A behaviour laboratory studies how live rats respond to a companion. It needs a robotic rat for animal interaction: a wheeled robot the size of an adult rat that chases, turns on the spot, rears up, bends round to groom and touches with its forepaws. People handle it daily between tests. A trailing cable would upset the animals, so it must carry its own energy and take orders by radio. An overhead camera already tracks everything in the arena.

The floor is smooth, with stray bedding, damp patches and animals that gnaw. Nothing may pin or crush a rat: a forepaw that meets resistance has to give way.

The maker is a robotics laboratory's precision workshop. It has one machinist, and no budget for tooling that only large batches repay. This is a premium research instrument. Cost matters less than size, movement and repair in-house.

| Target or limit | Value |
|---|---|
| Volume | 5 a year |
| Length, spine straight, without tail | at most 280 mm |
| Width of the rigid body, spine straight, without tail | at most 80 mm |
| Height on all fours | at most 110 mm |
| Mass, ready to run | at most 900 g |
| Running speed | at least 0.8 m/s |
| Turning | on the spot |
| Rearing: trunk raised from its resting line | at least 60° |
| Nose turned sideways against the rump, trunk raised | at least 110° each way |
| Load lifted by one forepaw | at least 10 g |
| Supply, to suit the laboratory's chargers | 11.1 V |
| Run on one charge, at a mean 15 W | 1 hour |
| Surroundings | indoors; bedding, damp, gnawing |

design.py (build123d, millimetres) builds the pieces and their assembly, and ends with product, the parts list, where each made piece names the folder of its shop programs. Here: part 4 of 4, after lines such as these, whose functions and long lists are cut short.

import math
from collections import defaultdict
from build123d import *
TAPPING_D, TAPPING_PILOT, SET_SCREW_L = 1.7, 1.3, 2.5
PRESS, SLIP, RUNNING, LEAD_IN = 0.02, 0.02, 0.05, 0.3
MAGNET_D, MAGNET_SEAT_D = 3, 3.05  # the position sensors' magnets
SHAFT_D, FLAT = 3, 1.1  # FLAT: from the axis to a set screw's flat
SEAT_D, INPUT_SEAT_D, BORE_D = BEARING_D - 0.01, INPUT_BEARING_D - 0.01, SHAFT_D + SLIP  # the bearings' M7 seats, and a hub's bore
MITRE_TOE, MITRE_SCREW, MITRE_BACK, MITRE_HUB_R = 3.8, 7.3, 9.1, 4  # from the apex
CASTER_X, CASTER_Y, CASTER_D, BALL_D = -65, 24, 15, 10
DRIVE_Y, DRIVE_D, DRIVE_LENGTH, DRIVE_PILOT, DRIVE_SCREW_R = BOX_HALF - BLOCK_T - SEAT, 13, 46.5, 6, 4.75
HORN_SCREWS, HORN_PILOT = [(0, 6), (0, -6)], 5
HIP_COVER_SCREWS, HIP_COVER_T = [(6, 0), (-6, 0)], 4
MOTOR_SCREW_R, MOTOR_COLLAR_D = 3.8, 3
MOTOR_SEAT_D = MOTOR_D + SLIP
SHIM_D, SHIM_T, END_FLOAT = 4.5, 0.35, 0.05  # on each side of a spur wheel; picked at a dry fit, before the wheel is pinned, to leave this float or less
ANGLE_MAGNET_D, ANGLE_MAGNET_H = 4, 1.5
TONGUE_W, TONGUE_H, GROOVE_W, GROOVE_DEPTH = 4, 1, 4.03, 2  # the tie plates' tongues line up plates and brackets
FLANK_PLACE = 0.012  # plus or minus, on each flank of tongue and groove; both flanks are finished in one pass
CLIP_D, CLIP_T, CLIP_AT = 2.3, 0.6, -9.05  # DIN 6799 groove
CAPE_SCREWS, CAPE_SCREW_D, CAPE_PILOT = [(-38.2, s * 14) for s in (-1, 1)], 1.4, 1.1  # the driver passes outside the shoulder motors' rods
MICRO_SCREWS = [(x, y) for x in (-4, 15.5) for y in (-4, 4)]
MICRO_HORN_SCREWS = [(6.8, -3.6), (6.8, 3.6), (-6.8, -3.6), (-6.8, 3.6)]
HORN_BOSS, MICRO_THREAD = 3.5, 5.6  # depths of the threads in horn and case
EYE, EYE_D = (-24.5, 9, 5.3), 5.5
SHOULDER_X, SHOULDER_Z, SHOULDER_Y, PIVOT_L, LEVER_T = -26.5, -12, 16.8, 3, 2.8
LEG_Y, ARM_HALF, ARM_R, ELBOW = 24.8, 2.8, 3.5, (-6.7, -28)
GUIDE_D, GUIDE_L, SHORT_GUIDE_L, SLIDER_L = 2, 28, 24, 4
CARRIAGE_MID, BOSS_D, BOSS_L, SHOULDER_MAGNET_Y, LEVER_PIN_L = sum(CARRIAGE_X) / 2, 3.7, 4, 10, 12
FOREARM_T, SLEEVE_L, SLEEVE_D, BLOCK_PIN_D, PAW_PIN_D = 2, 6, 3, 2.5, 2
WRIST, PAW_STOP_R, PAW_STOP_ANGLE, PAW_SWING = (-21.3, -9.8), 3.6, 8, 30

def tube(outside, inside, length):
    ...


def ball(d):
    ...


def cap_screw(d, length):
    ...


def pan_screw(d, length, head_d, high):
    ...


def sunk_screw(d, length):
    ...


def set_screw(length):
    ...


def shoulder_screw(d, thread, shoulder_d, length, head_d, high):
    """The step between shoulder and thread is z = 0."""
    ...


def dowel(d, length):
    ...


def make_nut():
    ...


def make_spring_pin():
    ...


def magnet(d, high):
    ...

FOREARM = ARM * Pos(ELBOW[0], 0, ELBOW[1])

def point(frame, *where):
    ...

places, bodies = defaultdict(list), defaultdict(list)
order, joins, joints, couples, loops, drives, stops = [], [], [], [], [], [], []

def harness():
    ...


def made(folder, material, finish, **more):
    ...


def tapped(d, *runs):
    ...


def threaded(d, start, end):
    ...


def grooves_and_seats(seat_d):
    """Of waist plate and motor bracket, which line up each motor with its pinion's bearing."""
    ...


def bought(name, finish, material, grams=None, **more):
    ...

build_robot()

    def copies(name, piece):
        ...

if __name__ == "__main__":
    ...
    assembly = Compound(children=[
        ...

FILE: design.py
        *copies("Shim", tube(SHIM_D, SHAFT_D + RUNNING, SHIM_T)),  # Shim
        *copies("Caster ball", ball(BALL_D)),  # Caster ball
        *copies("Eye", ball(EYE_D)),  # Eye
        *copies("Spring pin", make_spring_pin()),  # Spring pin
        *copies("Magnet 3x1", magnet(MAGNET_D, 1)),  # Magnet 3x1
        *copies("Magnet 3x2", magnet(MAGNET_D, 2)),  # Magnet 3x2
        *copies("Diametric magnet 4x1.5", magnet(ANGLE_MAGNET_D, ANGLE_MAGNET_H)),  # Diametric magnet 4x1.5
        *copies("Nut M2", make_nut()),  # Nut M2
        *copies("Cap screw M1.6x8", cap_screw(1.6, 8)),  # Cap screw M1.6x8
        *copies("Cap screw M2x5", cap_screw(2, 5)),  # Cap screw M2x5
        *copies("Cap screw M2x6", cap_screw(2, 6)),  # Cap screw M2x6
        *copies("Black cap screw M2x6", cap_screw(2, 6)),  # Black cap screw M2x6
        *copies("Black countersunk screw M2x8", sunk_screw(2, 8)),  # Black countersunk screw M2x8
        *copies("Countersunk screw M1.6x4", sunk_screw(1.6, 4)),  # Countersunk screw M1.6x4
        *copies("Countersunk screw M1.6x6", sunk_screw(1.6, 6)),  # Countersunk screw M1.6x6
        *copies("Countersunk screw M1.6x8", sunk_screw(1.6, 8)),  # Countersunk screw M1.6x8
        *copies("Black countersunk screw M1.6x6", sunk_screw(1.6, 6)),  # Black countersunk screw M1.6x6
        *copies("Black countersunk screw M1.6x10", sunk_screw(1.6, 10)),  # Black countersunk screw M1.6x10
        *copies("Countersunk screw M2x10", sunk_screw(2, 10)),  # Countersunk screw M2x10
        *copies("Countersunk screw M2x6", sunk_screw(2, 6)),  # Countersunk screw M2x6
        *copies("Countersunk screw M2x8", sunk_screw(2, 8)),  # Countersunk screw M2x8
        *copies("Black countersunk screw M2x6", sunk_screw(2, 6)),  # Black countersunk screw M2x6
        *copies("Pan screw M1.6x3", pan_screw(1.6, 3, 3.2, 1.3)),  # Pan screw M1.6x3
        *copies("Pan screw M1.6x4", pan_screw(1.6, 4, 3.2, 1.3)),  # Pan screw M1.6x4
        *copies("Pan screw M1.6x5", pan_screw(1.6, 5, 3.2, 1.3)),  # Pan screw M1.6x5
        *copies("Pan screw M1.6x6", pan_screw(1.6, 6, 3.2, 1.3)),  # Pan screw M1.6x6
        *copies("Pan screw M2x5", pan_screw(2, 5, 4, 1.6)),  # Pan screw M2x5
        *copies("Pan screw M2x6", pan_screw(2, 6, 4, 1.6)),  # Pan screw M2x6
        *copies("Tapping screw 1.7x5", pan_screw(TAPPING_D, 5, 3.2, 1.4)),  # Tapping screw 1.7x5
        *copies("Tapping screw 1.4x6", pan_screw(CAPE_SCREW_D, 6, 2.7, 1.15)),  # Tapping screw 1.4x6
        *copies("Tapping screw 1.7x8", pan_screw(TAPPING_D, 8, 3.2, 1.4)),  # Tapping screw 1.7x8
        *copies("Set screw M2x2.5", set_screw(SET_SCREW_L)),  # Set screw M2x2.5
        *copies("Shoulder screw M2", shoulder_screw(2, 2.5, SHAFT_D, PIVOT_L, 5, 1.8)),  # Shoulder screw M2
        *copies("Dowel 2.5x8", dowel(BLOCK_PIN_D, 8)),  # Dowel 2.5x8
        *copies("Dowel 2x10", dowel(PAW_PIN_D, 10)),  # Dowel 2x10
        *copies("Dowel 2x6", dowel(PAW_PIN_D, 6)),  # Dowel 2x6
        *copies("Dowel 2x12", dowel(GUIDE_D, LEVER_PIN_L)),  # Dowel 2x12
        *copies("Guide 2x24", dowel(GUIDE_D, SHORT_GUIDE_L)),  # Guide 2x24
        *copies("Guide 2x28", dowel(GUIDE_D, GUIDE_L)),  # Guide 2x28
    ])

    folder = lambda name: name.lower().replace(" ", "_")
    family = lambda material, finish, *names: {name: made(folder(name), material, finish) for name in names}
    standard = lambda norm, finish, *names: {name: {"bought": f"{norm} {name.split()[-1]}", "finish": finish} for name in names}
    STEEL, BLACK = "stainless steel", "blackened steel"
    BEARING, INPUT_BEARING = "flanged ball bearing MF63, 3 x 6 x 2", "flanged ball bearing F693, 3 x 8 x 3"
    WHEEL_MOTOR = "DC gear motor 13 mm, 12 V 3 W, planetary 17:1, with encoder"
    WAIST_MOTOR = "DC gear motor 10 mm, 12 V 1.5 W, planetary 64:1, with encoder"
    HIP_SERVO = "mini servo 33 x 15 mm, 6 V 0.9 N m, metal gears, with disc horn"
    NECK_SERVO = "micro servo 23 x 11.5 mm, 6 V 0.15 N m, with disc horn"
    LEG_MOTOR = "linear ultrasonic motor, 7 mm piezo disc, 24 V 0.25 W, 0.5 N, with rubber collars"
    SHOULDER_MOTOR = "linear ultrasonic motor, 10 mm piezo disc, 24 V 0.5 W, 1 N, with rubber collars"
    MITRE = "mitre gear, module 0.5, 20 teeth, 3 mm bore, hardened, ordered with a short stepped hub"
    PACK = "lithium polymer battery pack 3S, 11.1 V 1700 mAh, with protection and thermistor"
    CASTER = "ball caster, 10 mm ball in a press-in acetal housing"
    product = {
        "name": "Waseda Rat No. 5, a robot rat for animal interaction",
        "yearly": 5,
        "pieces": {
            **family("aluminium 6061-T6", "aluminium", "Base plate", "Gear deck", "Bearing block", "Motor plate", "Wheel hub", "Wheel ring", "Servo mount", "Left hip link",
                     "Right hip link", "Hip brace", "Differential case", "Differential lid", "Waist plate", "Motor bracket", "Tie plate", "Front link", "Rear frame",
                     "Front frame", "Chest top", "Chest floor", "Head arm", "Left upper arm", "Right upper arm", "Left forearm plate", "Right forearm plate",
                     "Inner forearm plate", "Push link", "Slider block", "Left shoulder carriage", "Right shoulder carriage", "Harness anchor"),
            **family("stainless steel 420", STEEL, "Axle", "Input shaft", "Cross shaft"),
            **family("stainless steel 303", STEEL, "Pinion"),
            **family("brass C360", "brass", "Spur wheel", "Pivot sleeve", "Gear spacer", "Magnet cup"),
            **family("resin", "#efece0 plastic", "Battery holder", "Left hind leg", "Right hind leg", "Hip cover", "Back cover", "Belly cover", "Shoulder cover", "Head", "Arm cover", "Controller cover"),
            **family("resin", "#ccd3c2 plastic", "Neck bracket", "Servo guard", "Paw"),
            **family("silicone", "#d6cd9f rubber", "Tail"),
            **family("FR4", "green plastic", "Controller", "Leg driver", "Waist sensor", "Elbow sensor"),
            "Mitre gear": bought(MITRE, "steel", "steel C45", threads=tapped(2, ((MITRE_HUB_R, 0, MITRE_SCREW), (FLAT, 0, MITRE_SCREW)))),
            "Pinned mitre gear": bought(f"{MITRE} and a cross hole", "steel", "steel C45"),
            "Bearing outer ring": bought(BEARING, "steel", "bearing steel 100Cr6"),
            "Bearing inner ring": bought(BEARING, "steel", "bearing steel 100Cr6"),
            "Input bearing outer ring": bought(INPUT_BEARING, "steel", "bearing steel 100Cr6"),
            "Input bearing inner ring": bought(INPUT_BEARING, "steel", "bearing steel 100Cr6"),
            "Shim": bought("shim ring 3 x 4.5, picked from a set of 0.1 to 0.6 in steps of 0.05", STEEL, "stainless steel 304"),
            "Wheel motor": bought(WHEEL_MOTOR, "black paint", "steel", 38, threads=tapped(1.6, *[((s * DRIVE_SCREW_R, 0, 0), (s * DRIVE_SCREW_R, 0, -3)) for s in (-1, 1)])),
            "Wheel motor shaft": bought(WHEEL_MOTOR, "steel", "steel", 1),
            "Waist motor": bought(WAIST_MOTOR, "black paint", "steel", 18, threads=tapped(1.6, *[((s * MOTOR_SCREW_R, 0, 0), (s * MOTOR_SCREW_R, 0, -3)) for s in (-1, 1)])),
            "Waist motor shaft": bought(WAIST_MOTOR, "steel", "steel", 0.3),
            "Hip servo": bought(HIP_SERVO, "black plastic", "PA6", 27),
            "Hip horn": bought(HIP_SERVO, "aluminium", "aluminium 6061-T6", 3, threads=tapped(2, *[((x, y, 0), (x, y, -2.7)) for x, y in HORN_SCREWS + HIP_COVER_SCREWS])),
            "Neck servo": bought(NECK_SERVO, "black plastic", "PA6", 11, threads=tapped(1.6, *[((x, y, 0), (x, y, MICRO_THREAD)) for x, y in MICRO_SCREWS])),
            "Neck horn": bought(NECK_SERVO, "white plastic", "acetal (POM)", 1, threads=tapped(1.6, *[((x, y, 0), (x, y, -HORN_BOSS)) for x, y in MICRO_HORN_SCREWS])),
            "Leg motor": bought(LEG_MOTOR, "dark grey plastic", "steel", 0.7),
            "Leg slider": bought(LEG_MOTOR, "steel", "steel", 0.2),
            "Shoulder motor": bought(SHOULDER_MOTOR, "dark grey plastic", "steel", 1.3),
            "Shoulder slider": bought(SHOULDER_MOTOR, "steel", "steel", 0.3),
            "Caster": bought(CASTER, "white plastic", "acetal (POM)", 2),
            "Caster ball": bought(CASTER, "steel", "steel", 4),
            "Battery": bought(PACK, "aluminium", "aluminium", 107),  # cells in foil pouches
            "Battery cap": bought(PACK, "black plastic", "PVC", 2),
            "Nylon screw M1.6x8": bought("nylon countersunk screw M1.6x8", "#efece0 plastic", "PA6", threads=threaded(1.6, -0.8, -8)),
            "Battery pad": bought("self-adhesive foam pad 26 x 16 x 3.2", "#efece0 plastic", "foam", 0.2),
            "Battery liner": bought("self-adhesive polyester film 0.2 thick, over the holder's screws", "#efece0 plastic", "PET", 0.4),
            "Controller thermal pad": bought("thermal pad 19 x 11 x 2, soft self-adhesive silicone, 3 W/mK", "grey rubber", "silicone", 1.3),
            "Driver thermal pad": bought("thermal pad 19 x 7 x 3, soft self-adhesive silicone, 3 W/mK", "grey rubber", "silicone", 1.2),
            "Cable tie": bought("nylon cable tie 2.5 x 100, cut short", "white plastic", "PA6"),
            "Small cable tie": bought("nylon cable tie 2.5 x 60, cut short", "white plastic", "PA6"),
            "Lead sleeve": bought("chloroprene cable sleeve 2.5 x 0.4, cut to 3.5, slit and glued round its leads", "white rubber", "rubber CR"),
            "Leg lead sleeve": bought("chloroprene cable sleeve 1.7 x 0.4, cut to 7, slit and glued round its leads", "white rubber", "rubber CR"),
            "Lacing": bought("cable lacing twine, flat polyester braid 1.2 x 0.3, knotted and varnished", "white plastic", "fabric"),
            "Eye": bought("bead 5.5 mm", "#f0303c plastic", "acrylic"),
            "Spacer": bought("nylon spacer 3.2 x 1.7 x 3", "white plastic", "PA6"),
            "Spring pin": bought("coiled spring pin ISO 8750 1.2 x 8", BLACK, "spring steel"),
            "Diametric magnet 4x1.5": bought("neodymium magnet 4 x 1.5, magnetised across", "steel", "steel", 0.14),
            "Tyre": bought("O-ring 22 x 3, NBR 70, stretched on its rim", "black rubber", "rubber"),
            "Circlip": {"bought": f"DIN6799 {CLIP_D}"},
            "Shoulder screw M2": bought("shoulder screw M2, shoulder 3 x 3", BLACK, "steel", threads=threaded(2, 0, -2.5)),
            "Countersunk screw M1.6x4": bought("countersunk socket screw M1.6x4", STEEL, "steel", threads=threaded(1.6, -0.8, -4)),
            "Countersunk screw M1.6x6": bought("countersunk socket screw M1.6x6", STEEL, "steel", threads=threaded(1.6, -0.8, -6)),
            "Countersunk screw M1.6x8": bought("countersunk socket screw M1.6x8", STEEL, "steel", threads=threaded(1.6, -0.8, -8)),
            "Black countersunk screw M1.6x6": bought("countersunk socket screw M1.6x6, black", BLACK, "steel", threads=threaded(1.6, -0.8, -6)),
            "Black countersunk screw M1.6x10": bought("countersunk socket screw M1.6x10, black", BLACK, "steel", threads=threaded(1.6, -0.8, -10)),
            **standard("ISO4762", STEEL, "Cap screw M1.6x8", "Cap screw M2x5", "Cap screw M2x6"),
            **standard("ISO4762", BLACK, "Black cap screw M2x6"),
            **standard("ISO10642", STEEL, "Countersunk screw M2x6", "Countersunk screw M2x8", "Countersunk screw M2x10"),
            **standard("ISO10642", BLACK, "Black countersunk screw M2x6", "Black countersunk screw M2x8"),
            **standard("ISO7045", STEEL, "Pan screw M1.6x3", "Pan screw M1.6x4", "Pan screw M1.6x5", "Pan screw M1.6x6", "Pan screw M2x5", "Pan screw M2x6"),
            **standard("TAPPING", STEEL, "Tapping screw 1.7x5", "Tapping screw 1.4x6", "Tapping screw 1.7x8"),
            **standard("ISO4026", BLACK, "Set screw M2x2.5"),
            **standard("ISO2338", BLACK, "Dowel 2.5x8", "Dowel 2x10", "Dowel 2x6"),
            **standard("ISO2338", STEEL, "Dowel 2x12", "Guide 2x24", "Guide 2x28"),  # austenitic, so that the magnets don't cling to them
            **standard("MAGNET", "steel", "Magnet 3x1", "Magnet 3x2"),
            **standard("ISO4032", STEEL, "Nut M2"),
        },
        "bodies": dict(bodies),
        "joins": joins,
        "joints": joints,
        "stops": stops,

        "loops": loops,
        "couples": couples,
        "drives": drives,
        "tools": [{"on": f"Paw-{k}", "at": point(FOREARM, WRIST[0] - 12, s * LEG_Y, WRIST[1]), "payload_kg": 0.01} for k, s in ((1, -1), (2, 1))],
        "rolls": {"along": [-1, 0, 0], "wheels": [["left wheel", "Tyre-1"], ["right wheel", "Tyre-2"], ["left caster.turn", "Caster ball-1"], ["right caster.turn", "Caster ball-2"]]},
        "tolerances": {
            "Tie plate": {"features": [{"at": [s * TONGUE_W / 2, 0, -TONGUE_H / 3], "place": FLANK_PLACE} for s in (-1, 1)]},
            "Waist plate": {"features": grooves_and_seats(SEAT_D)},
            "Motor bracket": {"features": grooves_and_seats(MOTOR_SEAT_D)},
        },
        "cables": harness(),
        "order": order,
        "show": [
            {"move": {"hip": 8, "neck pitch": 10, "roll": 90}, "seconds": 1},
            {"move": {"hip": 30, "rear pitch": -3}, "seconds": 0.6},
            {"move": {"rear yaw": 30, "front yaw": 35, "neck yaw": 45}, "seconds": 0.7},
            {"move": {"rear yaw": -30, "front yaw": -35, "neck yaw": -45}, "seconds": 1},
            {"move": {"rear yaw": 0, "front yaw": 0, "neck yaw": 0}, "seconds": 0.6},
            {"move": {"hip": 34, "rear pitch": 14, "front pitch": -10, "neck pitch": -20}, "seconds": 0.7},
            {"move": {"left shoulder": 52, "left elbow": -32, "right shoulder": -12, "right elbow": 12}, "seconds": 0.5},
            {"move": {"left shoulder": -12, "left elbow": 12, "right shoulder": 52, "right elbow": -32}, "seconds": 0.5},
            {"move": {"hip": 0, "rear pitch": 0, "front pitch": 0, "neck pitch": 0, "left shoulder": 0, "left elbow": 0, "right shoulder": 0, "right elbow": 0}, "seconds": 1},
        ],
        "spec": {"grams": 845, "volts": 11.1, "watts": 15, "run_hours": 1},
    }
